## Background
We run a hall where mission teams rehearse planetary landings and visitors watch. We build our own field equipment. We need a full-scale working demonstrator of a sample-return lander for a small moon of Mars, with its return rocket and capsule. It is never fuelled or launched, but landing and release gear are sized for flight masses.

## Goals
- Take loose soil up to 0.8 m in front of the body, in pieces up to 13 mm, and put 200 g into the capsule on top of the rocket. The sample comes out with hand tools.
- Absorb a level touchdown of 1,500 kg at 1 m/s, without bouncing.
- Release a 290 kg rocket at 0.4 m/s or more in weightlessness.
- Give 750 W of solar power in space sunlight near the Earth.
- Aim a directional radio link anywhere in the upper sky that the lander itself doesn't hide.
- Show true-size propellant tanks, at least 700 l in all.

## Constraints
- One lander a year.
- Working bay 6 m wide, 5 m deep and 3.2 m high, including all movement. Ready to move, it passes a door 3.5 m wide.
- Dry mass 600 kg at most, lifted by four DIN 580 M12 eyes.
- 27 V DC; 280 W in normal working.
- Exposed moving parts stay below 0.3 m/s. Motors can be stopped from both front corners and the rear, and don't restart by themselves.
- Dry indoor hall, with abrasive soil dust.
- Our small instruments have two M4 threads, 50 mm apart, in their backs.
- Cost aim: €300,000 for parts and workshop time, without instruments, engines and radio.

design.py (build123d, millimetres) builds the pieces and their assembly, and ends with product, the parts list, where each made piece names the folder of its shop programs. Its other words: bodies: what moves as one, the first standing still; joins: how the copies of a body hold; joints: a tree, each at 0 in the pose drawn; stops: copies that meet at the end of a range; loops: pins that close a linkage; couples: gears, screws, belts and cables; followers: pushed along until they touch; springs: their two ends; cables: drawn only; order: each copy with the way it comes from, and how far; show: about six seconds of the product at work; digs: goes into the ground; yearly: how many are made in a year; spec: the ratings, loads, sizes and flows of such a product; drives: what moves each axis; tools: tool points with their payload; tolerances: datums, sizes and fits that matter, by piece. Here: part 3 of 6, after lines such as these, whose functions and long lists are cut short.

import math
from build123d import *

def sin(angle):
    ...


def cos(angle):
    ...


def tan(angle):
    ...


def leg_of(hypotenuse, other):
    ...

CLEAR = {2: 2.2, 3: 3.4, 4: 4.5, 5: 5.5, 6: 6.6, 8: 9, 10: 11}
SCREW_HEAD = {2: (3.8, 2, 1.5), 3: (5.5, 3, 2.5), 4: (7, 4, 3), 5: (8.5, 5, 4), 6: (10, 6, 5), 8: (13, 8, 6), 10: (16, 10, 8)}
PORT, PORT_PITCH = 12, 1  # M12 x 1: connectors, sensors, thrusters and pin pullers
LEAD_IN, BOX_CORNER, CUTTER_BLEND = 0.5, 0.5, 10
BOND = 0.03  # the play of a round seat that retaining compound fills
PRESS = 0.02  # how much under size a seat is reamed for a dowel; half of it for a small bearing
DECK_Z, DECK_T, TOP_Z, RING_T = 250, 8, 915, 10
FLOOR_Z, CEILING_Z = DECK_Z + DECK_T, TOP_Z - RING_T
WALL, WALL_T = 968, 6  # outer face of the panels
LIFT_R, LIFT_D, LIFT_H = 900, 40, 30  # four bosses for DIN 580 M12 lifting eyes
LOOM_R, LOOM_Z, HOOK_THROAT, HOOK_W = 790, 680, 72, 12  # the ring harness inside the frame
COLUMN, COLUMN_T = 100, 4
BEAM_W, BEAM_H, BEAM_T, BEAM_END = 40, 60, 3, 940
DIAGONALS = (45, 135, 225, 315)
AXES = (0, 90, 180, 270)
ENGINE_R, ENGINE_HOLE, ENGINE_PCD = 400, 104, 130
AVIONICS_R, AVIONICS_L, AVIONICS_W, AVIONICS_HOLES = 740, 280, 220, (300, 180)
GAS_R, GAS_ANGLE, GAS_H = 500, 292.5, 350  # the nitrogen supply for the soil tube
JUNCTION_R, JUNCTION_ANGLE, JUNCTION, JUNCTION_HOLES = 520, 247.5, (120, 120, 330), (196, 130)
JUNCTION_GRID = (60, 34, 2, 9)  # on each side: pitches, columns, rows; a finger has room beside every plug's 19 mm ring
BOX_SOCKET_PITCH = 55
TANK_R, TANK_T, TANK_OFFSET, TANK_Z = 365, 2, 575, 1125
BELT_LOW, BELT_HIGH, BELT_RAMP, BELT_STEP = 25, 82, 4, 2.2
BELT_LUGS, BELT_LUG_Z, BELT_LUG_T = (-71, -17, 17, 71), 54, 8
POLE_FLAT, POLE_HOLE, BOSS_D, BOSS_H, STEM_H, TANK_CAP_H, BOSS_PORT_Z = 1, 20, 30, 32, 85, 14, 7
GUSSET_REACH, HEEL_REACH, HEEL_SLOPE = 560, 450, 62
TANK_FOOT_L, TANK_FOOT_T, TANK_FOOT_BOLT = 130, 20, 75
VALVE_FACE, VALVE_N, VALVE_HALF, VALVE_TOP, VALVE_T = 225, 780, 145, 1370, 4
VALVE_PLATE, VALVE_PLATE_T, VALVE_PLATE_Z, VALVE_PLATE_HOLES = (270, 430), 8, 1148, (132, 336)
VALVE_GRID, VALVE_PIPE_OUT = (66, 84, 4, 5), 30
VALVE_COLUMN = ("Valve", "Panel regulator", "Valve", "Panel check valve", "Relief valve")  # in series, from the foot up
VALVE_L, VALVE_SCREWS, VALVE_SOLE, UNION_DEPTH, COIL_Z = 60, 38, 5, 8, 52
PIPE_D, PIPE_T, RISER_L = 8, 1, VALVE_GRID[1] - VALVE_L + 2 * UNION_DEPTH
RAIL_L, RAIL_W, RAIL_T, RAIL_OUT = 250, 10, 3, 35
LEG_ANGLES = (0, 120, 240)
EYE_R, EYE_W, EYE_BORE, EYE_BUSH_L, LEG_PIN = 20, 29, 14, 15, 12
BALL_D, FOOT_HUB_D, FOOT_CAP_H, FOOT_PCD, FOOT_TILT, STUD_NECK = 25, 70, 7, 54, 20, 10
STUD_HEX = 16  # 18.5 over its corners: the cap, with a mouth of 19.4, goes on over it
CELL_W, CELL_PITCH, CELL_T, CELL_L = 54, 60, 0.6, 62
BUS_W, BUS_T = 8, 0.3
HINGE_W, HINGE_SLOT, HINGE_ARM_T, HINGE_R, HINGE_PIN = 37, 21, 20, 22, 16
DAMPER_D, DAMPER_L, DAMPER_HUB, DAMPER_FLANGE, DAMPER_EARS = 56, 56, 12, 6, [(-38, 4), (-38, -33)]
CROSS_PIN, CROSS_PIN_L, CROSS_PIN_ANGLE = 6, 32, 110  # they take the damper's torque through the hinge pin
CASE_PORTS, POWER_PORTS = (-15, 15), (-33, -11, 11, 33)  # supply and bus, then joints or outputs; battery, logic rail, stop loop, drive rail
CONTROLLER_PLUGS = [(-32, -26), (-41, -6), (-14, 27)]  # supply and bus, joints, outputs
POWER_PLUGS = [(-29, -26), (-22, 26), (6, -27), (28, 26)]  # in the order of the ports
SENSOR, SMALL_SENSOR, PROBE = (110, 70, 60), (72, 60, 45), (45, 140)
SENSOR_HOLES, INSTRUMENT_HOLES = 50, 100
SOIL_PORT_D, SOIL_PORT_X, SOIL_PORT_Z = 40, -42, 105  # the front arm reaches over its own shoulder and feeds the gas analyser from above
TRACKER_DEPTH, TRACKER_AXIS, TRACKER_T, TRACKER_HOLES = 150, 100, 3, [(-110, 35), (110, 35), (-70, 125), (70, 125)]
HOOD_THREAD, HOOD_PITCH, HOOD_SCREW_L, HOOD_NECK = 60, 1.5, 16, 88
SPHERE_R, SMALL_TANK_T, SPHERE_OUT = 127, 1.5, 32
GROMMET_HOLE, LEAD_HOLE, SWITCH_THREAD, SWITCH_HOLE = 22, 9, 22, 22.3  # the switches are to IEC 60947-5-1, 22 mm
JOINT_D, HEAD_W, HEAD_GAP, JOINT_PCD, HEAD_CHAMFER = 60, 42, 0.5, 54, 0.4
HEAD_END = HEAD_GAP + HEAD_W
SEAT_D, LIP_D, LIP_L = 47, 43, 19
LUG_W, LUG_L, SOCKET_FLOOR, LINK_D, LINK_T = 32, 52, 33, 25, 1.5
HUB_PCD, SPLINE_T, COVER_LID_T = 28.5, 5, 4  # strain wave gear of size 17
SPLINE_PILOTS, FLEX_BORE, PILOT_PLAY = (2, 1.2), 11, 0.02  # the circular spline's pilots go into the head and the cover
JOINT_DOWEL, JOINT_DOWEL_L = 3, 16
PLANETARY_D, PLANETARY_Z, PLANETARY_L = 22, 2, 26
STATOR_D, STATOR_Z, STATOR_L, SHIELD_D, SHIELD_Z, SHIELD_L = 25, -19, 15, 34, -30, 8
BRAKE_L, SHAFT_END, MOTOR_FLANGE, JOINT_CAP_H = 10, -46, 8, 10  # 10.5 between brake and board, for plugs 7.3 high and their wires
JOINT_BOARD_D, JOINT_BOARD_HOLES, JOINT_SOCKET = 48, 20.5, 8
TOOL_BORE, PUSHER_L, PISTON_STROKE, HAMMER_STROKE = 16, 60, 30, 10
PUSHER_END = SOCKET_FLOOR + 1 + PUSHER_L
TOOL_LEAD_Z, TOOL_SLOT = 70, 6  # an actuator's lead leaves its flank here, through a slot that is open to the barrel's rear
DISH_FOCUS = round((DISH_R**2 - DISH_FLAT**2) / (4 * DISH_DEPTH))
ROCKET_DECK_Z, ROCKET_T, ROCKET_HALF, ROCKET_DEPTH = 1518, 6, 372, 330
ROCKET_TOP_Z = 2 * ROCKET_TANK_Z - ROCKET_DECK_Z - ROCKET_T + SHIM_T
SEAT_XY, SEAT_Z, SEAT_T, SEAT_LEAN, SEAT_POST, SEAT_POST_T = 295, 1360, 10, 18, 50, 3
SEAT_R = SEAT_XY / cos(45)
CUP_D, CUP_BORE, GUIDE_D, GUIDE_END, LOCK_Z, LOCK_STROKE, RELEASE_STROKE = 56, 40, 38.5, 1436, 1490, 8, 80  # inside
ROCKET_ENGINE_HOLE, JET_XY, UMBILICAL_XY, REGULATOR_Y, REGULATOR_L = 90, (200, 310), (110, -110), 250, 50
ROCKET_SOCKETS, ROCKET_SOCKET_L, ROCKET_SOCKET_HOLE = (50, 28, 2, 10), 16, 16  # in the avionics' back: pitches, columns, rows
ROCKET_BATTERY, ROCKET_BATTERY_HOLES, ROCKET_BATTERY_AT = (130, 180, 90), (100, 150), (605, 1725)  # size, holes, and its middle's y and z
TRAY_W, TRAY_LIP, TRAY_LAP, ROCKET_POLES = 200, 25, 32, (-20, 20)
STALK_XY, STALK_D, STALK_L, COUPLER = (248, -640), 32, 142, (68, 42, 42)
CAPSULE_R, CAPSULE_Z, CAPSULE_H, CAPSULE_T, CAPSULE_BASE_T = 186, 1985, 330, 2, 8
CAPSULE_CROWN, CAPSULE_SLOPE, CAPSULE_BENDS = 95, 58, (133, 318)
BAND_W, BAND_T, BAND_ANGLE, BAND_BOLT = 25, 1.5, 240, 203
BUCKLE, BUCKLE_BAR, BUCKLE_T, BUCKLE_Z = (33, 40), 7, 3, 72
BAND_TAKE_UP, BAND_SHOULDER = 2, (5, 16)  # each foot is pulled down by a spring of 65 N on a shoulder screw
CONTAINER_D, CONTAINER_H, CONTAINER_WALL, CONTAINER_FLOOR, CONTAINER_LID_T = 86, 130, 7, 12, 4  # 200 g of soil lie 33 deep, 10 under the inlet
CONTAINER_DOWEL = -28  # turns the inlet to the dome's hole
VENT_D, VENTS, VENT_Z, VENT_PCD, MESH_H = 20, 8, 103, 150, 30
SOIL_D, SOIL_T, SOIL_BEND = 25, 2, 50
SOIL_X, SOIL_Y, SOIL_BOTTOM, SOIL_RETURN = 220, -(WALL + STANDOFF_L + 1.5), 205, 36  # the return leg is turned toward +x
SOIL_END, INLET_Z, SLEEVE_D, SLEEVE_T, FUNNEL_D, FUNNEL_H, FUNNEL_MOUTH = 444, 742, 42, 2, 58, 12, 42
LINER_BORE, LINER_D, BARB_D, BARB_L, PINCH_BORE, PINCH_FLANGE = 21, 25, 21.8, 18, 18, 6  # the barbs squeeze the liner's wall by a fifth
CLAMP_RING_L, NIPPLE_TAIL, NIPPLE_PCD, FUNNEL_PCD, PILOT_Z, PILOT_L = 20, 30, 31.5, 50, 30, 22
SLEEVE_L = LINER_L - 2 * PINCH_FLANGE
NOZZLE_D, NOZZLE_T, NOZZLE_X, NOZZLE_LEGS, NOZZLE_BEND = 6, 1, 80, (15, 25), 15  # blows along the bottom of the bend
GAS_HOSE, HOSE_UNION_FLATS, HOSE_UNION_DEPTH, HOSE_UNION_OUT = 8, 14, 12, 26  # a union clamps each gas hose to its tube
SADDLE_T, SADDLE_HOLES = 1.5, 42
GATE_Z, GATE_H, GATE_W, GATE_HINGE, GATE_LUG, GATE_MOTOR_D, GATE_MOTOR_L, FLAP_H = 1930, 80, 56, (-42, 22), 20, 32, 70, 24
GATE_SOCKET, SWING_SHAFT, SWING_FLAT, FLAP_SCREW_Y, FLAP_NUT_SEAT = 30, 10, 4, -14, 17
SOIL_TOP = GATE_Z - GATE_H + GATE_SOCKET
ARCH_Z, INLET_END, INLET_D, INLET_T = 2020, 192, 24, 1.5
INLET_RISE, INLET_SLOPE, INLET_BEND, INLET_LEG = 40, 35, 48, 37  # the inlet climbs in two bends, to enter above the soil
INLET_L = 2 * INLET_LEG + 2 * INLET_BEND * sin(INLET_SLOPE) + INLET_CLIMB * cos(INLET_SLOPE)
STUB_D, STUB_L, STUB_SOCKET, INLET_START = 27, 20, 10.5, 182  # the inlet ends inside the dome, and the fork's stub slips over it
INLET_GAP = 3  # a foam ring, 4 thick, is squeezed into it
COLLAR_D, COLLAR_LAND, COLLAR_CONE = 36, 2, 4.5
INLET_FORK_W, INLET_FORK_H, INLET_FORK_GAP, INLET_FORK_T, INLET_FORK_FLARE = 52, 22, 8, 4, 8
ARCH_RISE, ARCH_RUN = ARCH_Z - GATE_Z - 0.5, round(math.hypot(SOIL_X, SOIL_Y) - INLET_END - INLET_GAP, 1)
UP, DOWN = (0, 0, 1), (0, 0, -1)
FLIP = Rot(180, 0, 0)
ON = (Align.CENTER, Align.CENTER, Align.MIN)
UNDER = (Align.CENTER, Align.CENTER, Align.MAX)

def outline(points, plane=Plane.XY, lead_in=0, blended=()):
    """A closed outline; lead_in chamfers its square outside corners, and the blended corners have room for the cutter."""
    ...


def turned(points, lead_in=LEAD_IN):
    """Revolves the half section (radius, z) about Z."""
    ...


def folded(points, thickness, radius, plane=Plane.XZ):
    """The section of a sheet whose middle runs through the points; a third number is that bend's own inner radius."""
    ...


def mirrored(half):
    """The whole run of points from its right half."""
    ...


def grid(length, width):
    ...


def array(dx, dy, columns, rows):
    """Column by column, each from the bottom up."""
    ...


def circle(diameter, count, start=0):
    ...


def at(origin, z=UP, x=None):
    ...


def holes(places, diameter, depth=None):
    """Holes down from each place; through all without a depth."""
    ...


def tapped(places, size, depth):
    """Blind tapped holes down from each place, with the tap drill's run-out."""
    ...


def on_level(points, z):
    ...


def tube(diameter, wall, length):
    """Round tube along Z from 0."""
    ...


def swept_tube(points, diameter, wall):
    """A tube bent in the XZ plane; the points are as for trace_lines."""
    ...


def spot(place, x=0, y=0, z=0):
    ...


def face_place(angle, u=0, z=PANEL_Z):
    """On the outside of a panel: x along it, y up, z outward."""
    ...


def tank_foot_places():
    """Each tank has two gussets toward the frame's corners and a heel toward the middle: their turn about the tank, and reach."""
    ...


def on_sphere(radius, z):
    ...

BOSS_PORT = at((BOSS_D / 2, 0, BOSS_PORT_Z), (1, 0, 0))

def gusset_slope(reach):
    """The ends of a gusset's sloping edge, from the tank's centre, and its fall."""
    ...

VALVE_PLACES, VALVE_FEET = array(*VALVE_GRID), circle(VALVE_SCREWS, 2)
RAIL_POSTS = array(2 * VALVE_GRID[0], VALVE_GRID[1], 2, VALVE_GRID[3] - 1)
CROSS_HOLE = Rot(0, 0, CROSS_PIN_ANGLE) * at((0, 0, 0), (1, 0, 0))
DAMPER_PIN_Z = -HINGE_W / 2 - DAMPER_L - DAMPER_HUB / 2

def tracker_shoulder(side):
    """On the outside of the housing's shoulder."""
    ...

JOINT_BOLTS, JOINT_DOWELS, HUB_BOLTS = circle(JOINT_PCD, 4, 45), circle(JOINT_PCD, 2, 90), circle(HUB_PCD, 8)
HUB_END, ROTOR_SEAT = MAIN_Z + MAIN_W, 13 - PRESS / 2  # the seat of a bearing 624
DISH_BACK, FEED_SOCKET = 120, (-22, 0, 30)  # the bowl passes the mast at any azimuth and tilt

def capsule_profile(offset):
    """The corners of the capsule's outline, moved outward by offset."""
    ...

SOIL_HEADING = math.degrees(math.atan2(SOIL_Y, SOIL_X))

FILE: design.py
def make_capsule_band():
    t, sole = BAND_T, ROCKET_TOP_Z + ROCKET_T + BAND_TAKE_UP - CAPSULE_Z + BAND_T / 2
    crown, waist = capsule_profile(t / 2)
    half = [(*crown, CAPSULE_BENDS[0] + CAPSULE_T), (*waist, CAPSULE_BENDS[1] + CAPSULE_T), (waist[0], sole), (BAND_BOLT + 10, sole)]
    with BuildPart() as band:
        extrude(folded(mirrored(half), t, 2), BAND_W / 2, both=True)
        holes([(x, 0, sole + t) for x in (-BAND_BOLT, BAND_BOLT)], CLEAR[BAND_SHOULDER[0]], 2 * t)
        holes([(0, 0, CAPSULE_H + t)], 9.8, t)
    return band.part


def make_band_buckle():  # the springs at the band's feet tension it, so this is welded on
    with BuildPart() as buckle:
        with BuildSketch():
            RectangleRounded(*BUCKLE, 4)
            RectangleRounded(BUCKLE[0] - 2 * BUCKLE_BAR, BUCKLE[1] - 2 * BUCKLE_BAR, 2, mode=Mode.SUBTRACT)
        extrude(amount=BUCKLE_T)
    return buckle.part


def make_band_lock():
    """Its peg centres the band on the capsule's pole."""
    with BuildPart() as lock:
        turned([(0, -5), (4.8, -5), (4.8, 0), (19, 0), (19, 8), (14, 12), (0, 12)])
    return lock.part


LID_SCREWS = circle(CONTAINER_D - CONTAINER_WALL, 4, 45)


def make_soil_container():
    r = CONTAINER_D / 2
    with BuildPart() as container:
        turned([(0, 0), (r, 0), (r, CONTAINER_H), (r - CONTAINER_WALL, CONTAINER_H), (r - CONTAINER_WALL, CONTAINER_FLOOR), (0, CONTAINER_FLOOR)])
        tapped([at((0, 0, 0), DOWN)], 6, 7.5)
        tapped(on_level(LID_SCREWS, CONTAINER_H), 3, 8)
        holes([at((CONTAINER_DOWEL, 0, 0), DOWN)], JOINT_DOWEL + 0.1, JOINT_DOWEL_L - CAPSULE_BASE_T + 1)
        holes([at((r, 0, ARCH_Z + INLET_RISE - CAPSULE_Z - CAPSULE_BASE_T), (1, 0, 0))], INLET_D + 0.1, 2 * CONTAINER_WALL)
        holes([at((x, y, VENT_Z), (x, y, 0)) for x, y in circle(CONTAINER_D, VENTS)], VENT_D, 2 * CONTAINER_WALL)
    return container.part


def make_container_lid():
    r, spigot = CONTAINER_D / 2, CONTAINER_D / 2 - CONTAINER_WALL - 0.05
    with BuildPart() as lid:
        turned([(0, -6), (spigot, -6), (spigot, 0), (r, 0), (r, CONTAINER_LID_T), (0, CONTAINER_LID_T)])
        holes(LID_SCREWS, CLEAR[3])
    return lid.part


def make_capsule_inlet():
    """From its outer end along +z; it climbs toward +x, and its inner end is bonded into the container."""
    x, z = INLET_BEND * (1 - cos(INLET_SLOPE)), INLET_LEG + INLET_BEND * sin(INLET_SLOPE)
    with BuildPart() as pipe:
        swept_tube([(0, 0), (0, INLET_LEG), (x, z, -INLET_BEND), (INLET_RISE - x, INLET_L - z), (INLET_RISE, INLET_L - INLET_LEG, INLET_BEND), (INLET_RISE, INLET_L)],
                   INLET_D, INLET_T)
    return pipe.part


def make_inlet_stub():
    """Its face, at z = 0, carries the foam ring."""
    bore, socket = INLET_D / 2 - INLET_T, INLET_D / 2 + 0.05
    with BuildPart() as stub:
        turned([(bore, 0), (STUB_D / 2, 0), (STUB_D / 2, -STUB_L), (socket, -STUB_L), (socket, STUB_SOCKET - STUB_L), (bore, STUB_SOCKET - STUB_L)], 0.3)
    return stub.part


INLET_FORK_BACK = INLET_END - CAPSULE_R
INLET_FORK_L, INLET_FORK_SCREW = INLET_FORK_BACK + INLET_FORK_GAP + INLET_FORK_T, CAPSULE_Z + CAPSULE_BASE_T / 2 - ARCH_Z
INLET_FORK_FLOOR = -COLLAR_D / 2 - 3


def inlet_notch(plane=Plane.XY):
    """Its flanks touch the collar's cone, and flare upward into a lead-in."""
    r = COLLAR_D / 2 - (INLET_FORK_GAP - INLET_GAP - COLLAR_LAND) + 0.15
    x, y = r * cos(INLET_FORK_FLARE), -r * sin(INLET_FORK_FLARE)
    knee, mouth = (x + (10 - y) * tan(INLET_FORK_FLARE), 10), (INLET_FORK_W / 2, INLET_FORK_H + 6)
    top = [knee, mouth, (mouth[0], mouth[1] + 20), (-mouth[0], mouth[1] + 20), (-mouth[0], mouth[1]), (-knee[0], knee[1])]
    return outline([(0, -r - 0.3), (x, y, r), *top, (-x, y), (0, -r - 0.3, r)], plane)

def make_inlet_fork():
    """Lies on the dome at z = 0, y up; the stub is bonded into its back, and one screw holds both."""
    low = INLET_FORK_SCREW - 5
    with BuildPart() as fork:
        with BuildSketch():
            with Locations((0, low)):
                RectangleRounded(INLET_FORK_W, INLET_FORK_H - low, 2, align=(Align.CENTER, Align.MIN))
        extrude(amount=INLET_FORK_L)
        with Locations((0, INLET_FORK_FLOOR, INLET_FORK_BACK)):
            Box(2 * INLET_FORK_W, 2 * INLET_FORK_W, INLET_FORK_GAP, align=(Align.CENTER, Align.MIN, Align.MIN), mode=Mode.SUBTRACT)
        extrude(inlet_notch(Plane.XY.offset(INLET_FORK_L)), INLET_FORK_T, dir=DOWN, mode=Mode.SUBTRACT)
        holes([(0, 0)], STUB_D + 0.1)
        holes([(0, INLET_FORK_SCREW)], CLEAR[3])
    return fork.part


# Soil tube


GATE_DOWEL = at((0, 0, GATE_SOCKET / 2 - GATE_H), (0, 1, 0))  # clocks the gate block on the tube


def make_soil_tube():
    """Down from the gate, round the bottom toward +x, and up to the pinch valve."""
    knee = SOIL_BOTTOM + SOIL_BEND
    with BuildPart() as pipe:
        swept_tube([(0, SOIL_TOP), (0, knee), (SOIL_BEND, SOIL_BOTTOM, SOIL_BEND), (2 * SOIL_BEND, knee, SOIL_BEND), (2 * SOIL_BEND, SOIL_END)], SOIL_D, SOIL_T)
        holes([at((2 * SOIL_BEND, 0, SOIL_BOTTOM), (1, 0, 0))], NOZZLE_D + 0.1, 30)
        holes([Pos(0, 0, GATE_Z) * Rot(0, 0, SOIL_HEADING + 270 - SOIL_RETURN) * GATE_DOWEL * Pos(0, 0, SOIL_D / 2)], JOINT_DOWEL + 0.1, SOIL_D / 2)
    return pipe.part


def make_gas_nozzle():
    """Its jet drives the soil up the long leg; the mouth lies at the origin and blows toward -z, and the hose's union goes on its other end."""
    mouth, tail = NOZZLE_LEGS
    with BuildPart() as nozzle:
        swept_tube([(0, 0), (0, mouth), (NOZZLE_BEND, mouth + NOZZLE_BEND, -NOZZLE_BEND), (2 * NOZZLE_BEND, mouth, -NOZZLE_BEND), (2 * NOZZLE_BEND, mouth - tail)],
                   NOZZLE_D, NOZZLE_T)
    return nozzle.part


def make_soil_arch():
    """From the flap toward the capsule, along +x."""
    with BuildPart() as pipe:
        swept_tube([(0, 0), (0, ARCH_RISE - SOIL_BEND), (SOIL_BEND, ARCH_RISE, -SOIL_BEND), (ARCH_RUN, ARCH_RISE)], SOIL_D, SOIL_T)
    return pipe.part


def make_arch_collar():
    """Its face, at z = 0, lies on the inlet's foam ring."""
    r, bore, length = COLLAR_D / 2, SOIL_D / 2 + 0.05, COLLAR_LAND + COLLAR_CONE
    with BuildPart() as collar:
        turned([(bore, 0), (r - 0.8, 0), (r, 0.8), (r, COLLAR_LAND), (r - COLLAR_CONE, length), (r - COLLAR_CONE, length + 6), (bore, length + 6)], 0)
    return collar.part


PILOT_PORT = at((0, SLEEVE_D / 2, PILOT_Z), (0, 1, 0))
NIPPLE_SCREWS, FUNNEL_SCREWS = circle(NIPPLE_PCD, 3), circle(FUNNEL_PCD, 4, 45)


def make_loading_sleeve():
    """The pinch valve's chamber: gas that comes in by its port squeezes the liner flat."""
    with BuildPart() as sleeve:
        tube(SLEEVE_D, SLEEVE_T, SLEEVE_L)
        holes([PILOT_PORT], NOZZLE_D + 0.1, SLEEVE_D / 2)
    return sleeve.part


def make_clamp_ring(upper=False):
    """Bonded into an end of the sleeve; the liner's end is squeezed against its bore. Its outer face lies at z = 0."""
    bore, spigot, flange = LINER_D / 2, SLEEVE_D / 2 - SLEEVE_T - 0.1, (FUNNEL_D if upper else SLEEVE_D) / 2
    with BuildPart() as ring:
        turned([(bore, 0), (flange, 0), (flange, PINCH_FLANGE), (spigot, PINCH_FLANGE), (spigot, CLAMP_RING_L), (bore + 2, CLAMP_RING_L), (bore, CLAMP_RING_L - 2, 2)])
        if upper:
            holes(FUNNEL_SCREWS, 3)
        else:
            tapped([at((x, y, 0), DOWN) for x, y in NIPPLE_SCREWS], 3, 12)
    return ring.part


def barb():
    """The half section of a spigot for the liner, from its root at z = 0 to its tip; the rubber swells into the two grooves."""
    r, root, bore = BARB_D / 2, BARB_D / 2 - 0.5, PINCH_BORE / 2
    grooves = [point for z in (3, 9) for point in ((r, z), (root, z), (root, z + 2), (r, z + 2))]
    return [(r, 0), *grooves, (r, BARB_L - 3), (bore + 1, BARB_L), (bore, BARB_L)]


def make_pinch_nipple():
    """Its barb clamps the liner's lower end, and its tail is bonded into the soil tube."""
    tail, bore, end = SOIL_D / 2 - SOIL_T - 0.1, PINCH_BORE / 2, -PINCH_FLANGE - NIPPLE_TAIL
    with BuildPart() as nipple:
        turned([*barb(), (bore, end), (tail - 0.4, end), (tail, end + 0.4), (tail, -PINCH_FLANGE), (SLEEVE_D / 2, -PINCH_FLANGE), (SLEEVE_D / 2, 0)], 0)
        holes(NIPPLE_SCREWS, CLEAR[3])
    return nipple.part


def make_funnel():
    """Its barb, toward +z, clamps the liner's upper end."""
    r = FUNNEL_D / 2
    with BuildPart() as funnel:
        turned([*barb(), (PINCH_BORE / 2, -1), (FUNNEL_MOUTH / 2, -FUNNEL_H), (r - LEAD_IN, -FUNNEL_H), (r, LEAD_IN - FUNNEL_H), (r, 0)], 0)
        holes(FUNNEL_SCREWS, CLEAR[3])
    return funnel.part


def make_gate_block():
    """Caps the long leg at z = 0; its lug holds the swing motor. +x points to the capsule."""
    (x, z), r = GATE_HINGE, GATE_LUG
    with BuildPart() as block:
        with Locations((x - r, 0, 0)):
            Box(r - x + 22, GATE_W, GATE_H, align=(Align.MIN, Align.CENTER, Align.MAX))
        lug = outline([(x - r, 0), (x + r, 0), (x + r, z), (x, z + r, r), (x - r, z, r)], Plane.XZ.offset(-0.5))
        extrude(lug, GATE_W / 2 - 0.5, dir=(0, 1, 0))
        holes([at((x, 0, z), (0, 1, 0))], GATE_MOTOR_D)
        holes([(0, 0, 0)], SOIL_D - 2 * SOIL_T, GATE_H)
        holes([at((0, 0, -GATE_H), DOWN)], SOIL_D + 0.1, GATE_SOCKET)
        holes([GATE_DOWEL * Pos(0, 0, GATE_W / 2)], JOINT_DOWEL - PRESS, GATE_W / 2)
    return block.part


def make_gate_flap():
    """Carries the arch; its lug lies beside the block's."""
    (x, z), r, nose = GATE_HINGE, GATE_LUG, 22
    seat, half = x - FLAP_NUT_SEAT, leg_of(r, FLAP_NUT_SEAT)
    with BuildPart() as flap:
        side = [(x, z - r), (-r, 0), (nose, 0), (nose, FLAP_H), (x + r * sin(16), z + r * cos(16)), (seat, z + half, r), (seat, z - half), (x, z - r, r)]
        extrude(outline(side, Plane.XZ), GATE_W / 2, both=True)
        with Locations((x + r + 2, -0.5, 0)):
            Box(3 * r, GATE_W, 3 * r, align=(Align.MAX, Align.MIN, Align.MIN), mode=Mode.SUBTRACT)
        holes([at((x, 0, z), (0, 1, 0))], SWING_SHAFT)
        holes([at((seat, FLAP_SCREW_Y, z), (-1, 0, 0))], 6, FLAP_NUT_SEAT)
        holes([(0, 0)], SOIL_D + 0.1)
    return flap.part


# Bought parts, to their catalogue sizes


def make_screw(size, length):
    across, high, key = SCREW_HEAD[size]
    with BuildPart() as screw:
        Cylinder(across / 2, high, align=ON)
        Cylinder(size / 2, length, align=UNDER)
        with BuildSketch(Plane.XY.offset(high)):
            RegularPolygon(key / 2, 6, major_radius=False)
        extrude(amount=-0.55 * high, mode=Mode.SUBTRACT)
    return screw.part


def make_set_screw(size, length):
    with BuildPart() as screw:
        Cylinder(size / 2, length, align=UNDER)
        chamfer(edges().sort_by(Axis.Z)[0], size / 10)
        with BuildSketch():
            RegularPolygon(size / 4, 6, major_radius=False)
        extrude(amount=-0.39 * length, mode=Mode.SUBTRACT)
    return screw.part


def make_ring(bore, outside, width):
    with BuildPart() as ring:
        Cylinder(outside / 2, width, align=ON)
        if bore:
            Hole(bore / 2)
    return ring.part


def make_dowel(diameter, length):
    with BuildPart() as dowel:
        Cylinder(diameter / 2, length, align=ON)
        chamfer(edges().filter_by(GeomType.CIRCLE), diameter / 10)
    return dowel.part


def make_e_clip():
    with BuildPart() as clip:
        tube(18.5, 4.75, 1.1)
        Box(12, 7.6, 1.1, align=(Align.MIN, Align.CENTER, Align.MIN), mode=Mode.SUBTRACT)
    return clip.part


def make_turned_part(points):
    with BuildPart() as part:
        turned(points, 0)
    return part.part


def make_engine():
    """Its flange lies on z = 0, the nozzle below."""
    with BuildPart() as engine:
        turned([(0, 250), (30, 250), (30, 200), (38, 190), (38, 130), (16, 95), (30, 40), (38, 6), (ENGINE_PCD / 2 + 10, 6), (ENGINE_PCD / 2 + 10, 0), (40, 0), (44, -45),
                (42, -45), (36, 6), (28, 40), (13, 95), (0, 95)], 0)
        with Locations((0, 0, 215)):
            Box(90, 30, 30, align=ON)
        holes(on_level(circle(ENGINE_PCD, 4, 45), 6), CLEAR[6], 6)
    return engine.part


def make_large_thruster():
    """In its heat shield."""
    return make_turned_part([(0, -8), (PORT / 2, -8), (PORT / 2, 0), (22, 0), (22, 12), (28, 12), (28, 125), (26.5, 125), (26.5, 60), (10, 60), (22, 120), (20.5, 120),
                             (6, 60), (0, 60)])


def make_small_thruster():
    return make_turned_part([(0, -8), (PORT / 2, -8), (PORT / 2, 0), (13, 0), (13, 45), (7, 50), (7, 62), (11, 66), (11, 92), (5, 102), (12, 125), (10.5, 125), (2, 102),
                             (0, 102)])


def make_jet_block():
    """Four cold gas jets on one stud."""
    with BuildPart() as block:
        Cylinder(PORT / 2, 6, align=UNDER)
        Cylinder(17, 36, align=ON)
        with Locations(*[Rot(0, 0, a) * at((12, 0, 22), (1, 0, 0)) for a in (45, 135, 225, 315)]):
            Cone(4, 8, 18, align=ON)
    return block.part


def make_valve(head=()):
    """An in-line body on a two-screw foot, with an 8 mm compression union at each end; gas flows toward +y. head: the half section of what stands on it."""
    body = VALVE_L - 24
    with BuildPart() as valve:
        Box(VALVE_SCREWS + 10, 14, VALVE_SOLE, align=ON)
        Box(16, 14, VALVE_PIPE_OUT, align=ON)
        with Locations(at((0, 0, VALVE_PIPE_OUT), (0, 1, 0))):
            Cylinder(12, body)
        for side in (-1, 1):
            with BuildSketch(Plane((0, side * body / 2, VALVE_PIPE_OUT), (1, 0, 0), (0, side, 0))):
                RegularPolygon(7, 6, major_radius=False)
            extrude(amount=(VALVE_L - body) / 2)
        if head:
            turned([(0, VALVE_PIPE_OUT), (head[0][0], VALVE_PIPE_OUT), *head, (0, head[-1][1])], 0)
        holes([at((0, side * VALVE_L / 2, VALVE_PIPE_OUT), (0, side, 0)) for side in (-1, 1)], PIPE_D, UNION_DEPTH)
        holes(on_level(VALVE_FEET, VALVE_SOLE), CLEAR[4], VALVE_SOLE)
    return valve.part


COIL, BONNET, RELIEF_CAP = [(7, 43), (13, 43), (13, 62), (5, 62), (5, 66)], [(9, 43), (14, 43), (14, 48), (7, 58), (3, 58), (3, 66)], [(6, 50), (8, 50), (8, 60)]


def make_rail_post():
    with BuildPart() as post:
        with BuildSketch():
            RegularPolygon(3.5, 6, major_radius=False)
        extrude(amount=RAIL_OUT)
        Cylinder(2, 6, align=UNDER)
        holes([(0, 0, RAIL_OUT)], 4, 8)
    return post.part


def make_avionics(height):
    """A stack of slices on a flange, its sockets toward +y."""
    with BuildPart() as unit:
        Box(AVIONICS_HOLES[0] + 20, AVIONICS_W, 6, align=ON)
        Box(AVIONICS_L, AVIONICS_W, height, align=ON)
        with Locations((0, 0, height)), GridLocations(40, 0, 6, 1):
            Box(3, AVIONICS_W, 3, align=UNDER, mode=Mode.SUBTRACT)
        with Locations(*[at((k * BOX_SOCKET_PITCH, AVIONICS_W / 2, 70), (0, 1, 0)) for k in range(-2, 3)]):
            Cylinder(11, 20, align=ON)
        holes(on_level(grid(*AVIONICS_HOLES), 6), CLEAR[6], 6)
    return unit.part


def junction_sockets():
    """Which side, and the place on it: across, and up from the deck."""
    return [(turn, u, JUNCTION[2] / 2 + 10 + z) for turn in AXES for u, z in array(*JUNCTION_GRID)]


def make_junction_box():
    """A square tower; each lead has a socket of its own in one of its sides."""
    with BuildPart() as box:
        Box(JUNCTION_HOLES[0] + 14, JUNCTION_HOLES[1] + 20, 6, align=ON)
        Box(*JUNCTION, align=ON)
        with Locations(*[Rot(0, 0, turn) * at((JUNCTION[0] / 2, u, z), (1, 0, 0)) for turn, u, z in junction_sockets()]):
            Cylinder(7, 12, align=ON)
        holes(on_level(grid(*JUNCTION_HOLES), 6), CLEAR[6], 6)
    return box.part


LANDING_AID_H = 150


def make_landing_aid():
    """Its flange lies on z = 0, its window below, its socket on top."""
    with BuildPart() as aid:
        turned([(0, -4), (44, -4), (44, -DECK_T), (50, -DECK_T), (50, 0), (ENGINE_PCD / 2 + 10, 0), (ENGINE_PCD / 2 + 10, 6), (55, 6), (55, LANDING_AID_H - 12),
                (7, LANDING_AID_H - 12), (7, LANDING_AID_H), (0, LANDING_AID_H)], 0)
        holes(on_level(circle(ENGINE_PCD, 4, 45), 6), CLEAR[6], 6)
    return aid.part


def make_instrument(size, spacing, hopper=0, sockets=()):
    """A sealed instrument with a lid and a socket toward +y; two M4 holes in its back. hopper: how far its soil inlet stands out."""
    length, width, height = size
    with BuildPart() as unit:
        with BuildSketch():
            RectangleRounded(length, width, 4)
        extrude(amount=height)
        with BuildSketch(Plane.XY.offset(height)):
            RectangleRounded(length - 14, width - 14, 3)
        extrude(amount=-1, mode=Mode.SUBTRACT)
        with Locations(*[(x, y, height - 1) for x, y in grid(length - 24, width - 24)]):
            Cylinder(2.5, 1, align=ON)
        if spacing == SENSOR_HOLES:
            with Locations(at((0, width / 2, height / 2), (0, 1, 0))):
                Cylinder(7, 6, align=ON)
        if hopper:
            with Locations(at((SOIL_PORT_X, width / 2 + hopper, SOIL_PORT_Z), (0, -1, 0))):
                Cylinder(SOIL_PORT_D / 2 + 2, hopper, align=ON)
                Cone(SOIL_PORT_D / 2 + 1, 8, 40, align=ON, mode=Mode.SUBTRACT)
        if sockets:
            with Locations(*sockets):
                Cylinder(9, sockets[0].position.Y - width / 2, align=UNDER)
            holes(sockets, PORT, 10)
        holes([at((x, y, 0), DOWN) for x, y in circle(spacing, 2)], 4, 10)
    return unit.part


def make_rocket_avionics():
    """Each lead has a socket of its own, which stands out behind the plate."""
    case = make_instrument((160, 290, 105), INSTRUMENT_HOLES)
    with BuildPart() as unit:
        add(case)
        with Locations(*array(*ROCKET_SOCKETS)):
            Cylinder(7, ROCKET_SOCKET_L, align=UNDER)
    return unit.part


def make_rocket_battery():
    """Four M4 holes in its back, and a socket for each pole toward +y."""
    length, width, height = ROCKET_BATTERY
    with BuildPart() as battery:
        with BuildSketch():
            RectangleRounded(length, width, 4)
        extrude(amount=height)
        with Locations(*[at((x, width / 2, height / 2), (0, 1, 0)) for x in ROCKET_POLES]):
            Cylinder(7, 12, align=ON)
        holes([at((x, y, 0), DOWN) for x, y in grid(*ROCKET_BATTERY_HOLES)], 4, 10)
    return battery.part


def make_probe():
    """A gas cartridge on its rail."""
    diameter, length = PROBE
    with BuildPart() as probe:
        Box(20, length - 20, 14, align=ON)
        with Locations(at((0, 0, diameter / 2 + 2), (0, 1, 0))):
            Cylinder(diameter / 2, length)
            Cylinder(7, length + 12)
        holes([at((x, y, 0), DOWN) for x, y in circle(INSTRUMENT_HOLES, 2, 90)], 4, 10)
    return probe.part


def make_survey_camera():
    with BuildPart() as camera:
        turned([(0, 0), (62, 0), (62, 60), (75, 90), (75, 240), (68, 240), (68, 232), (0, 232)], 0)
        holes([at((x, y, 0), DOWN) for x, y in circle(INSTRUMENT_HOLES, 2)], 6, 10)
    return camera.part


def make_camera():
    """A star tracker's head; its front lies at z = 0."""
    return make_turned_part([(0, -85), (34, -85), (34, -50), (41, -46), (41, 0), (HOOD_THREAD / 2, 0), (HOOD_THREAD / 2, -16), (0, -16)])


def make_connector():
    return make_turned_part([(0, -8), (PORT / 2, -8), (PORT / 2, 0), (10, 0), (10, 3), (8, 3), (8, 10), (9.5, 10), (9.5, 20), (6, 28), (0, 28)])


def make_socket_cap():
    return make_turned_part([(0, -8), (PORT / 2, -8), (PORT / 2, 0), (9, 0), (9, 8), (7.5, 8), (7.5, 12), (9, 12), (9, 20), (7, 22), (0, 22)])


def make_grommet():
    r = GROMMET_HOLE / 2
    return make_turned_part([(8.5, 2), (r + 3, 2), (r + 3, 0), (r, 0), (r, -WALL_T), (r + 0.8, -WALL_T), (r - 0.5, -WALL_T - 3), (8.5, -WALL_T - 3)])


def make_panel_switch(knob):
    """A 22 mm operator with its contacts in the threaded barrel."""
    r = SWITCH_THREAD / 2
    return make_turned_part([(0, 34), (knob - 4, 34), (knob, 28), (knob, 22), (9, 18), (9, 10), (15, 10), (15, 0), (r, 0), (r, -20), (r - 1.5, -20), (r - 1.5, -50),
                             (0, -50)])


def make_saddle():
    """Half a pipe clamp, on z = 0, level with the tube's middle."""
    t, r = SADDLE_T, SOIL_D / 2
    knee = (r + t / 2 - t / 2 * cos(70)) / sin(70)
    with BuildPart() as saddle:
        extrude(folded([(-SADDLE_HOLES - 10, t / 2), (-knee, t / 2), (0, (r + t / 2) / cos(70), r), (knee, t / 2), (SADDLE_HOLES + 10, t / 2)], t, t), 12, both=True)
        holes(on_level(circle(2 * SADDLE_HOLES, 2), t), CLEAR[4], t)
    return saddle.part


def make_proximity_switch():
    return make_turned_part([(0, -7), (PORT / 2, -7), (PORT / 2, 0), (8.5, 0), (8.5, 4), (6, 4), (6, 26), (0, 26)])


def make_puller_case(pin=6, thread=PORT, radius=11):
    r = pin / 2
    return make_turned_part([(r + 0.05, -7), (thread / 2, -7), (thread / 2, 0), (radius, 0), (radius, 45), (0, 45), (0, 14 + LOCK_STROKE), (r + 2, 14 + LOCK_STROKE),
                             (r + 2, 10), (r + 0.05, 10)])


def make_puller_pin(pin=6):
    r = pin / 2
    return make_turned_part([(0, -14.5), (r - 0.5, -14.5), (r, -14), (r, 10), (r + 1.9, 10), (r + 1.9, 14), (0, 14)])


def make_damper_case():
    r = DAMPER_D / 2
    with BuildPart() as case:
        turned([(CROSS_PIN_L / 2 - 4.9, 0), (r, 0), (r, DAMPER_L - 0.5), (CROSS_PIN_L / 2 - 4.9, DAMPER_L - 0.5)], 0)
        with BuildSketch():
            for x, y in damper_screws():
                root = Vector(x, y).normalized() * (r - 8)
                SlotCenterPoint(((x + root.X) / 2, (y + root.Y) / 2), (x, y), 13)
        extrude(amount=DAMPER_FLANGE)
        holes(on_level(damper_screws(), DAMPER_FLANGE), CLEAR[6], DAMPER_FLANGE)
    return case.part


def make_damper_rotor():
    """A hollow shaft whose hub is pinned to the hinge pin."""
    bore, hub = HINGE_PIN / 2 + 0.02, CROSS_PIN_L / 2
    with BuildPart() as rotor:
        turned([(bore, 1), (hub - 5, 1), (hub - 5, DAMPER_L), (hub, DAMPER_L), (hub, DAMPER_L + DAMPER_HUB), (bore, DAMPER_L + DAMPER_HUB)], 0)
        holes([FLIP * Pos(0, 0, DAMPER_PIN_Z + HINGE_W / 2) * CROSS_HOLE], CROSS_PIN)
    return rotor.part


def damper_screws():
    return [(x, -z) for x, z in DAMPER_EARS]


def make_ball_stud():
    with BuildPart() as stud:
        turned([(0, -BALL_D / 2), (STUD_NECK / 2, leg_of(BALL_D / 2, STUD_NECK / 2), BALL_D / 2), (STUD_NECK / 2, 20), (6, 20), (6, 44), (0, 44)], 0)
        with BuildSketch(Plane.XY.offset(20)):
            RegularPolygon(STUD_HEX / 2, 6, major_radius=False)
        extrude(amount=6)
    return stud.part


ROD_END_L = 64


def make_rod_end():
    """Its shank points along -z, its bore along Y."""
    with BuildPart() as end:
        Cylinder(6, ROD_END_L, align=UNDER)
        with Locations(Rot(90, 0, 0)):
            Cylinder(16, 13)
            Cylinder(10, 16)
            Hole(LEG_PIN / 2 + 0.02)
    return end.part


def make_coupler():
    """An aerial's matching box, with an M8 stud below and an M8 hole above; a ribbed panel in each broad face, and a screwed flange on top."""
    length, width, height = COUPLER
    with BuildPart() as coupler:
        Box(length, width, height - 4, align=ON)
        fillet(edges().filter_by(Axis.Z), 4)
        with Locations(*[(x, y, height / 2 - 2) for x, y in grid(length / 3 + 3, width)]):
            Box(length / 3, 3, height / 2, mode=Mode.SUBTRACT)
        Cylinder(width / 2 - 2, height, align=ON)
        with Locations(*on_level(grid(length - 14, width - 14), height - 4)):
            Cylinder(2.75, 3, align=ON)
        Cylinder(4, 12, align=UNDER)
        holes([(0, 0, height)], 8, 13)
    return coupler.part


def make_thin_nut(size, across, high):
    """ISO 4035."""
    with BuildPart() as nut:
        with BuildSketch():
            RegularPolygon(across / 2, 6, major_radius=False)
            Circle(size / 2, mode=Mode.SUBTRACT)
        extrude(amount=high)
    return nut.part


def span_of(rows):
    return (rows - 1) * CELL_PITCH + CELL_W


def make_bus(rows):
    """A ribbon across the ends of so many strings, along X."""
    with BuildPart() as bus:
        Box(span_of(rows), BUS_W, BUS_T, align=ON)
    return bus.part


def make_amplifier():
    with BuildPart() as amplifier:
        Box(34, 300, 26, align=ON)
        with Locations((0, -90, 26)):
            Box(34, 90, 22, align=ON)
    return amplifier.part


def make_feed_horn():
    """Its splash plate lies at the dish's focus; the SMA socket stands out of its mast, in the open."""
    f = DISH_FOCUS
    with BuildPart() as feed:
        turned([(0, -14), (4, -14), (4, 0), (24, 0), (24, 6), (12, 12), (12, f - 22), (42, f - 7), (42, f + 28), (38, f + 28), (38, f), (0, f)], 0)
        with Locations(at(FEED_SOCKET, (1, 0, 0))):
            Cylinder(3.2, 12, align=ON)
    return feed.part


def make_regulator():
    return make_turned_part([(0, -6), (PORT / 2, -6), (PORT / 2, 0), (17, 0), (17, REGULATOR_L - 16), (10, REGULATOR_L - 12), (10, REGULATOR_L), (0, REGULATOR_L)])


def make_breather():
    """A porous cone on a hollow stud."""
    return make_turned_part([(1.25, -7), (2.5, -7), (2.5, 0), (4.5, 0), (4.5, 4), (3.5, 4), (2.5, 12), (0, 12), (0, 9), (1.25, 9)])


def make_shoulder_screw():
    """Its shoulder stands on z = 0."""
    r, length = BAND_SHOULDER[0] / 2, BAND_SHOULDER[1]
    with BuildPart() as screw:
        turned([(0, -7), (2, -7), (2, 0), (r, 0), (r, length), (4.5, length), (4.5, length + 4), (0, length + 4)], 0)
        with BuildSketch(Plane.XY.offset(length + 4)):
            RegularPolygon(1.25, 6, major_radius=False)
        extrude(amount=-2.5, mode=Mode.SUBTRACT)
    return screw.part


def make_planetary_case():
    r = (PLANETARY_D - BOND) / 2
    return make_turned_part([(5.5, 0), (r, 0), (r, PLANETARY_L), (3.03, PLANETARY_L), (3.03, PLANETARY_L - 6), (9, PLANETARY_L - 6), (9, 2), (5.5, 2)])


CARRIER_FLAT, WAVE_Z = 2.5, HEAD_END + SPLINE_T - 6.5


def make_planet_carrier():
    with BuildPart() as carrier:
        turned([(0, 10.5), (8.5, 10.5), (8.5, PLANETARY_L - 6.1), (3, PLANETARY_L - 6.1), (3, HEAD_END + 4.5 - PLANETARY_Z), (0, HEAD_END + 4.5 - PLANETARY_Z)], 0)
        with Locations((0, 0, 3)), PolarLocations(6, 3):
            Cylinder(2.8, 7.5, align=ON)
        with Locations((CARRIER_FLAT, 0, WAVE_Z - PLANETARY_Z)):
            Box(2, 8, 10, align=(Align.MIN, Align.CENTER, Align.MIN), mode=Mode.SUBTRACT)
    return carrier.part


def make_flexspline():
    with BuildPart() as cup:
        depth = HEAD_END + SPLINE_T - 0.5 - HUB_END
        turned([(FLEX_BORE / 2, 0), (19, 0), (19, 2.5), (21.5, 2.5), (21.5, depth), (21, depth), (21, 3), (FLEX_BORE / 2, 3)], 0)
        holes(HUB_BOLTS, CLEAR[3])
    return cup.part


def make_circular_spline():
    bore, pilot, (below, above) = 21.6, (SEAT_D - PILOT_PLAY) / 2, SPLINE_PILOTS
    with BuildPart() as spline:
        turned([(bore, -below), (pilot, -below), (pilot, 0), (JOINT_D / 2, 0), (JOINT_D / 2, SPLINE_T), (pilot, SPLINE_T), (pilot, SPLINE_T + above), (bore, SPLINE_T + above)], 0)
        holes(JOINT_BOLTS, CLEAR[3])
        holes(JOINT_DOWELS, JOINT_DOWEL + 0.1)  # as in the head: the pilots centre it, the dowels only clock it
    return spline.part


def make_wave_generator():
    """Its bore has the flat of the planet carrier's shaft."""
    with BuildPart() as generator:
        turned([(3, 0), (6, 0), (6, 2), (15, 2), (15, 0), (20.9, 0), (20.9, 6), (15, 6), (15, 4), (6, 4), (6, 6), (3, 6)], 0)
        with Locations((CARRIER_FLAT, 0, 0)):
            Box(1, 4, 6, align=(Align.MIN, Align.CENTER, Align.MIN))
    return generator.part


def make_stator():
    with BuildPart() as stator:
        tube(STATOR_D, 6.2, STATOR_L)
        with PolarLocations(9.5, 12):
            Box(3.5, 1.6, 3 * STATOR_L, mode=Mode.SUBTRACT)
    return stator.part


def make_brake():
    """Its pilot, at z = 0, is bonded into the shield."""
    pilot = (11 - BOND) / 2
    return make_turned_part([(4.5, -BRAKE_L), (10, -BRAKE_L), (10, 0), (pilot, 0), (pilot, 1.8), (4.5, 1.8)])


def make_joint_socket():
    pilot = (JOINT_SOCKET - BOND) / 2
    return make_turned_part([(0, -2), (pilot, -2), (pilot, 0), (6, 0), (6, 2), (4.5, 2), (4.5, 8), (0, 8)])


def make_pusher_case(stroke):
    """A tubular actuator, with its lead's sleeve toward -y; z counts from its front."""
    r = TOOL_BORE / 2 - 0.05
    with BuildPart() as case:
        turned([(0, -PUSHER_L), (r, -PUSHER_L), (r, 0), (2.03, 0), (2.03, -8), (4, -8), (4, -12 - stroke), (0, -12 - stroke)], 0)
        with Locations(at((0, -LINK_D / 2, TOOL_LEAD_Z - PUSHER_END), (0, 1, 0))):
            Cylinder(TOOL_SLOT / 2 - 0.25, LINK_D / 2 - r + 1, align=ON)
    return case.part


def make_pusher_rod(stroke):
    return make_turned_part([(0, -12 - stroke), (3.9, -12 - stroke), (3.9, -8 - stroke), (2, -8 - stroke), (2, 9), (0, 9)])


def make_swing_motor():
    r = SWING_SHAFT / 2
    return make_turned_part([(r + 0.03, 0), (GATE_MOTOR_D / 2, 0), (GATE_MOTOR_D / 2, GATE_MOTOR_L), (0, GATE_MOTOR_L), (0, 14), (r + 2, 14), (r + 2, 10), (r + 0.03, 10)])


def make_swing_shaft():
    """The flap's set screw bears on its flat."""
    r = SWING_SHAFT / 2 - 0.015
    with BuildPart() as shaft:
        turned([(0, -24), (r, -24), (r, 10.1), (r + 1.8, 10.1), (r + 1.8, 13.9), (0, 13.9)], 0)
        with Locations((SWING_FLAT, 0, -4)):
            Box(2, SWING_SHAFT, 20, align=(Align.MIN, Align.CENTER, Align.MAX), mode=Mode.SUBTRACT)
    return shaft.part


def make_check_valve():
    """Its lips, at z = 0, are drawn open."""
    r = INLET_D / 2 - INLET_T - 0.05
    return make_turned_part([(7.5, 0), (8, 0), (r, 18), (r, 28), (r - 1.2, 28), (r - 1.2, 18)])


def make_nitrogen_supply():
    """A bottle on its foot, with regulator and valve on top; the outlet points to +x and the lead to -x."""
    with BuildPart() as supply:
        turned([(0, 0), (ENGINE_PCD / 2 + 10, 0), (ENGINE_PCD / 2 + 10, 6), (42, 6), (42, 240), (14, 280, 42), (14, 290), (22, 290), (22, GAS_H + 20), (0, GAS_H + 20)],
               0)
        with Locations((0, 0, GAS_H)):
            Box(80, 26, 26)
        holes(on_level(circle(ENGINE_PCD, 4, 45), 6), CLEAR[6], 6)
    return supply.part


def make_hose_union():
    """The tube ends at z = 0, and the hose comes in from +z; each has a nut and a ferrule."""
    with BuildPart() as union:
        with BuildSketch(Plane.XY.offset(-HOSE_UNION_DEPTH), Plane.XY.offset(HOSE_UNION_OUT - HOSE_UNION_DEPTH)):
            RegularPolygon(HOSE_UNION_FLATS / 2, 6, major_radius=False)
        extrude(amount=HOSE_UNION_DEPTH)
        Cylinder(HOSE_UNION_FLATS / 2 - 1, HOSE_UNION_OUT, align=ON)
        holes([(0, 0)], NOZZLE_D - 2 * NOZZLE_T)
        holes([at((0, 0, -HOSE_UNION_DEPTH), DOWN)], NOZZLE_D, HOSE_UNION_DEPTH)
        holes([(0, 0, HOSE_UNION_OUT)], GAS_HOSE, HOSE_UNION_DEPTH)
    return union.part


def make_lead_bush():
    """Lines a panel's hole from behind, and ends flush with its face."""
    r = LEAD_HOLE / 2
    return make_turned_part([(3.2, 0), (r + 0.02, 0), (r + 0.02, -WALL_T), (r + 1.5, -WALL_T), (r + 1.5, -WALL_T - 1.5), (3.2, -WALL_T - 1.5)])


# How it goes together

places, bodies = {}, {"frame": []}
joins, joints, stops, loops, couples, followers, drives, tools, springs, cables = ([] for _ in range(10))
HERE = Location()


def heading(place, way=UP):
    return [round(v, 6) for v in Vector(spot(place, *way)) - Vector(spot(place))]


def along(start, end, square_to):
    """For a mitred tube from start to end, whose far end lies on a face with that normal."""
    z, normal = (Vector(end) - Vector(start)).normalized(), Vector(square_to)
    return at(start, z, z * normal.dot(z) - normal)


class Unit:
    """What is built on a bench of its own: its place in the product, and its steps."""

    def __init__(self, name, place=HERE, body="frame"):
        self.name, self.place, self.body, self.steps = name, place, body, []

    def put(self, piece, place=HERE, way=UP, travel=150, body=None, side=None, also=False, **joined):
        """One copy. It comes from way (in its own axes) or side (in the unit's); also: in one step with the copy before."""
        places.setdefault(piece, []).append(self.place * place)
        copy = f"{piece}-{len(places[piece])}"
        bodies.setdefault(body or self.body, []).append(copy)
        if also:
            self.steps[-1]["put"].append(copy)
        else:
            self.steps.append({"put": [copy], "from": heading(self.place, side) if side else heading(self.place * place, way), "travel": travel})
        for kind, others in joined.items():
            joins.extend([copy, other, kind] for other in ([others] if isinstance(others, str) else others))
        return copy

    def route(self, *moves):
        """The last step's way in, as straight moves from its place outward, in the unit's axes."""
        self.steps[-1] = {"put": self.steps[-1]["put"], "path": [heading(self.place, move) for move in moves]}

    def screws(self, size, length, points, place=HERE, body=None):
        """Screws whose heads bear on the XY plane of place."""
        for k, point in enumerate(points):
            self.put(f"Screw M{size}x{length}", place * Pos(*point), travel=length + 5, body=body, also=k > 0)

    def take(self, unit, side=UP, travel=300):
        """Fits a finished unit, which comes from side in its own axes."""
        self.steps += [{"group": unit.name, "steps": unit.steps}, {"put": [f"@{unit.name}"], "from": heading(unit.place, side), "travel": travel}]


def joint(name, kind, on, moves, place, span=None, **more):
    joints.append({"name": name, "type": kind, "on": on, "moves": moves, "at": spot(place), "axis": heading(place), **({"range": span} if span else {}), **more})

def run(place, *points, body="frame"):
    """Corners of a cable's way, in that place's axes."""
    return [(body, Vector(spot(place, *point))) for point in points]


def cable(diameter, finish, corners):
    """Rounds every corner; between two bodies the cable hangs in a free loop."""
    through = [(*corners[0], corners[1][1] - corners[0][1])]
    for k, ((before, a), (body, b), (after, c)) in enumerate(zip(corners, corners[1:], corners[2:])):
        setback = min((b - a).length / (2 if k else 1), (c - b).length / (2 if k < len(corners) - 3 else 1), 120)
        through += [(body, b - (b - a).normalized() * setback, b - a)] * (before == body) + [(body, b + (c - b).normalized() * setback, c - b)] * (after == body)
    through.append((*corners[-1], corners[-1][1] - corners[-2][1]))
    kept = [p for p, following in zip(through, through[1:]) if (following[1] - p[1]).length > 0.5] + through[-1:]
    cables.append({"d": diameter, "finish": finish, "through": [[body, list(point), list(way.normalized())] for body, point, way in kept]})


def build_frame():
    """Tabs place the posts. It is welded on a level jig, the cups on a gauge of the rocket's pins, and then drilled, tapped and reamed."""
    unit = Unit("frame weldment")
    deck = unit.put("Deck", Pos(0, 0, DECK_Z))
    column = unit.put("Column", Pos(0, 0, FLOOR_Z) * Rot(0, 0, 45), weld=deck)
    upper = []
    for angle in DIAGONALS:
        beam = Rot(0, 0, angle) * at((COLUMN / 2, 0, 0), (1, 0, 0), (0, 1, 0))
        unit.put("Beam", Pos(0, 0, FLOOR_Z + BEAM_H / 2) * beam, weld=[deck, column])
        upper.append(unit.put("Beam", Pos(0, 0, CEILING_Z - BEAM_H / 2) * beam, weld=column))
        unit.put("Loom hook", Rot(0, 0, angle) * Pos(LOOM_R, 0, LOOM_Z) * Rot(90, 0, 0), weld=upper[-1])
    posts = [unit.put("Corner post", Pos(0, 0, FLOOR_Z) * Rot(0, 0, 22.5 + 45 * k), weld=deck) for k in range(8)]
    ring = unit.put("Top ring", Pos(0, 0, CEILING_Z), weld=[*posts, *upper])
    unit.put("Ring web", face_place(LEG_ANGLES[0], 0, CEILING_Z) * Pos(0, 0, -WALL_T), weld=[ring, posts[0], posts[-1]])
    cups = []
    for angle in DIAGONALS:
        turn = Rot(0, 0, angle)
        unit.put("Lifting boss", turn * Pos(LIFT_R, 0, TOP_Z), weld=ring)
        post = unit.put("Seat post", turn * along((SEAT_R + (SEAT_Z - TOP_Z) * tan(SEAT_LEAN), 0, TOP_Z), (SEAT_R, 0, SEAT_Z), UP), side=UP, weld=ring)
        plate = unit.put("Seat plate", turn * Pos(SEAT_R, 0, SEAT_Z), weld=post)
        cups.append(unit.put("Spring cup", turn * Pos(SEAT_R, 0, SEAT_Z + SEAT_T) * Rot(0, 0, 180), weld=plate))
    return unit, cups


def build_tank(angle):
    unit = Unit(f"tank {angle}", Rot(0, 0, angle) * Pos(TANK_OFFSET, 0, TANK_Z))
    pole = Pos(0, 0, TANK_R - POLE_FLAT)
    bowl = unit.put("Tank bowl", FLIP)
    dome = unit.put("Tank dome", weld=bowl)  # TIG butt weld, all round
    unit.put("Tank cap", pole * Rot(0, 0, 180), weld=dome)
    unit.put("Tank boss", FLIP * pole * Rot(0, 0, 180), weld=bowl)
    for turn in BELT_LUGS:
        r, z = on_sphere(TANK_R + BELT_STEP, BELT_LUG_Z)
        unit.put("Belt lug", Rot(0, 0, turn) * at((r, 0, z), (r, 0, z), (0, 1, 0)), weld=dome)
    for turn, reach in tank_foot_places():
        gusset = unit.put("Tank gusset" if reach == GUSSET_REACH else "Tank heel", Rot(90, 0, 0) * Rot(0, turn, 0), (1, 0, 0), weld=bowl)
        if reach == GUSSET_REACH:
            (x, z), _, fall = gusset_slope(reach)
            unit.put("Gusset strap", Rot(0, 0, turn) * Pos(x, 0, z) * Rot(0, fall, 0), way=(1, 0, 1), weld=gusset)
        unit.put("Tank foot", Rot(0, 0, turn) * Pos(reach - TANK_FOOT_BOLT, 0, TOP_Z - TANK_Z), DOWN, weld=gusset)
    if angle == 270:
        unit.put("Tank doubler", way=(1, 0, 0), glue=dome)
    return unit


def build_sphere(name, place, half, radius, boss, body="frame"):
    """Two spun halves, butt welded, with a boss at each pole. The gas bottles are no pressure vessels: each has an open breather in its lower port, and can't be charged."""
    unit = Unit(name, place, body)
    lower = unit.put(half, FLIP)
    upper = unit.put(half, weld=lower)
    unit.put(boss, Pos(0, 0, radius - POLE_FLAT), weld=upper)
    unit.put(boss, FLIP * Pos(0, 0, radius - POLE_FLAT), weld=lower)
    if radius == SPHERE_R:
        unit.put("Breather", FLIP * Pos(0, 0, radius - POLE_FLAT) * BOSS_PORT, travel=15)
    return unit


VALVE_PLACE = Rot(0, 0, VALVE_FACE) * at((VALVE_N, 0, TOP_Z), (1, 0, 0), (0, 1, 0))
VALVE_FRONT = Pos(0, VALVE_PLATE_Z - TOP_Z, VALVE_PLATE_T)


def build_valve_panel():
    unit = Unit("valve panel", VALVE_PLACE)
    unit.put("Valve plate", VALVE_FRONT * Pos(0, 0, -VALVE_PLATE_T))
    rows, riser = VALVE_GRID[3], None
    for k, point in enumerate(VALVE_PLACES):  # each valve slides down onto the pipe below it; the unions' ferrules bite into the pipes, and their nuts undo
        place, row = VALVE_FRONT * Pos(*point), k % rows
        valve = unit.put(VALVE_COLUMN[row], place, **({"crimp": riser} if row else {}))
        unit.route((0, UNION_DEPTH + 2, 0), (0, 0, 80))
        unit.screws(4, 12, VALVE_FEET, place * Pos(0, 0, VALVE_SOLE))
        if row < rows - 1:
            riser = unit.put("Manifold riser", place * at((0, VALVE_L / 2 - UNION_DEPTH, VALVE_PIPE_OUT), (0, 1, 0)), travel=20, crimp=valve)
    for k, point in enumerate(RAIL_POSTS):
        unit.put("Rail post", VALVE_FRONT * Pos(*point), travel=15, also=k > 0)
    for k, (_, y) in enumerate(RAIL_POSTS[:rows - 1]):
        unit.put("Manifold rail", VALVE_FRONT * Pos(0, y, RAIL_OUT), travel=50, also=k > 0)
    unit.screws(4, 8, RAIL_POSTS, VALVE_FRONT * Pos(0, 0, RAIL_OUT + RAIL_T))
    stand = Unit("valve frame", VALVE_PLACE)
    frame = stand.put("Valve frame")
    stand.put("Valve web", at((0, VALVE_T, -VALVE_T), (1, 0, 0), DOWN), (1, 1, 0), weld=frame)
    unit.take(stand, DOWN)
    unit.screws(4, 12, grid(*VALVE_PLATE_HOLES), VALVE_FRONT * Pos(0, 0, -VALVE_PLATE_T - VALVE_T) * FLIP)
    return unit


def fit_tracker(unit, place, hood, wall, *moves):
    """The camera lies behind the sheet, and the hood's thread draws it tight."""
    unit.put("Star camera", place * Pos(0, 0, -wall))
    unit.route(*moves)
    unit.put(hood, place)


def fit_hood(unit, housing, side):
    """The camera goes in through the housing's open top; the moves are in the housing's axes."""
    moves = [heading(housing, move) for move in ((-side * 45, 0, 0), (-side * 60, 40, 0), (0, 200, 0))]
    fit_tracker(unit, housing * tracker_shoulder(side), "Tracker hood", TRACKER_T, *moves)


def case_ports(item, servo=False):
    """Each port's place along the case, its connector, and the plug on the board that it is wired to."""
    if item == "Power case":
        return list(zip(POWER_PORTS, ("Power connector", "Power connector", "Connector", "Power connector"), POWER_PLUGS))
    return list(zip(CASE_PORTS, ("Bus connector", "Bus connector" if servo else "Connector"), (CONTROLLER_PLUGS[0], CONTROLLER_PLUGS[1 if servo else 2])))
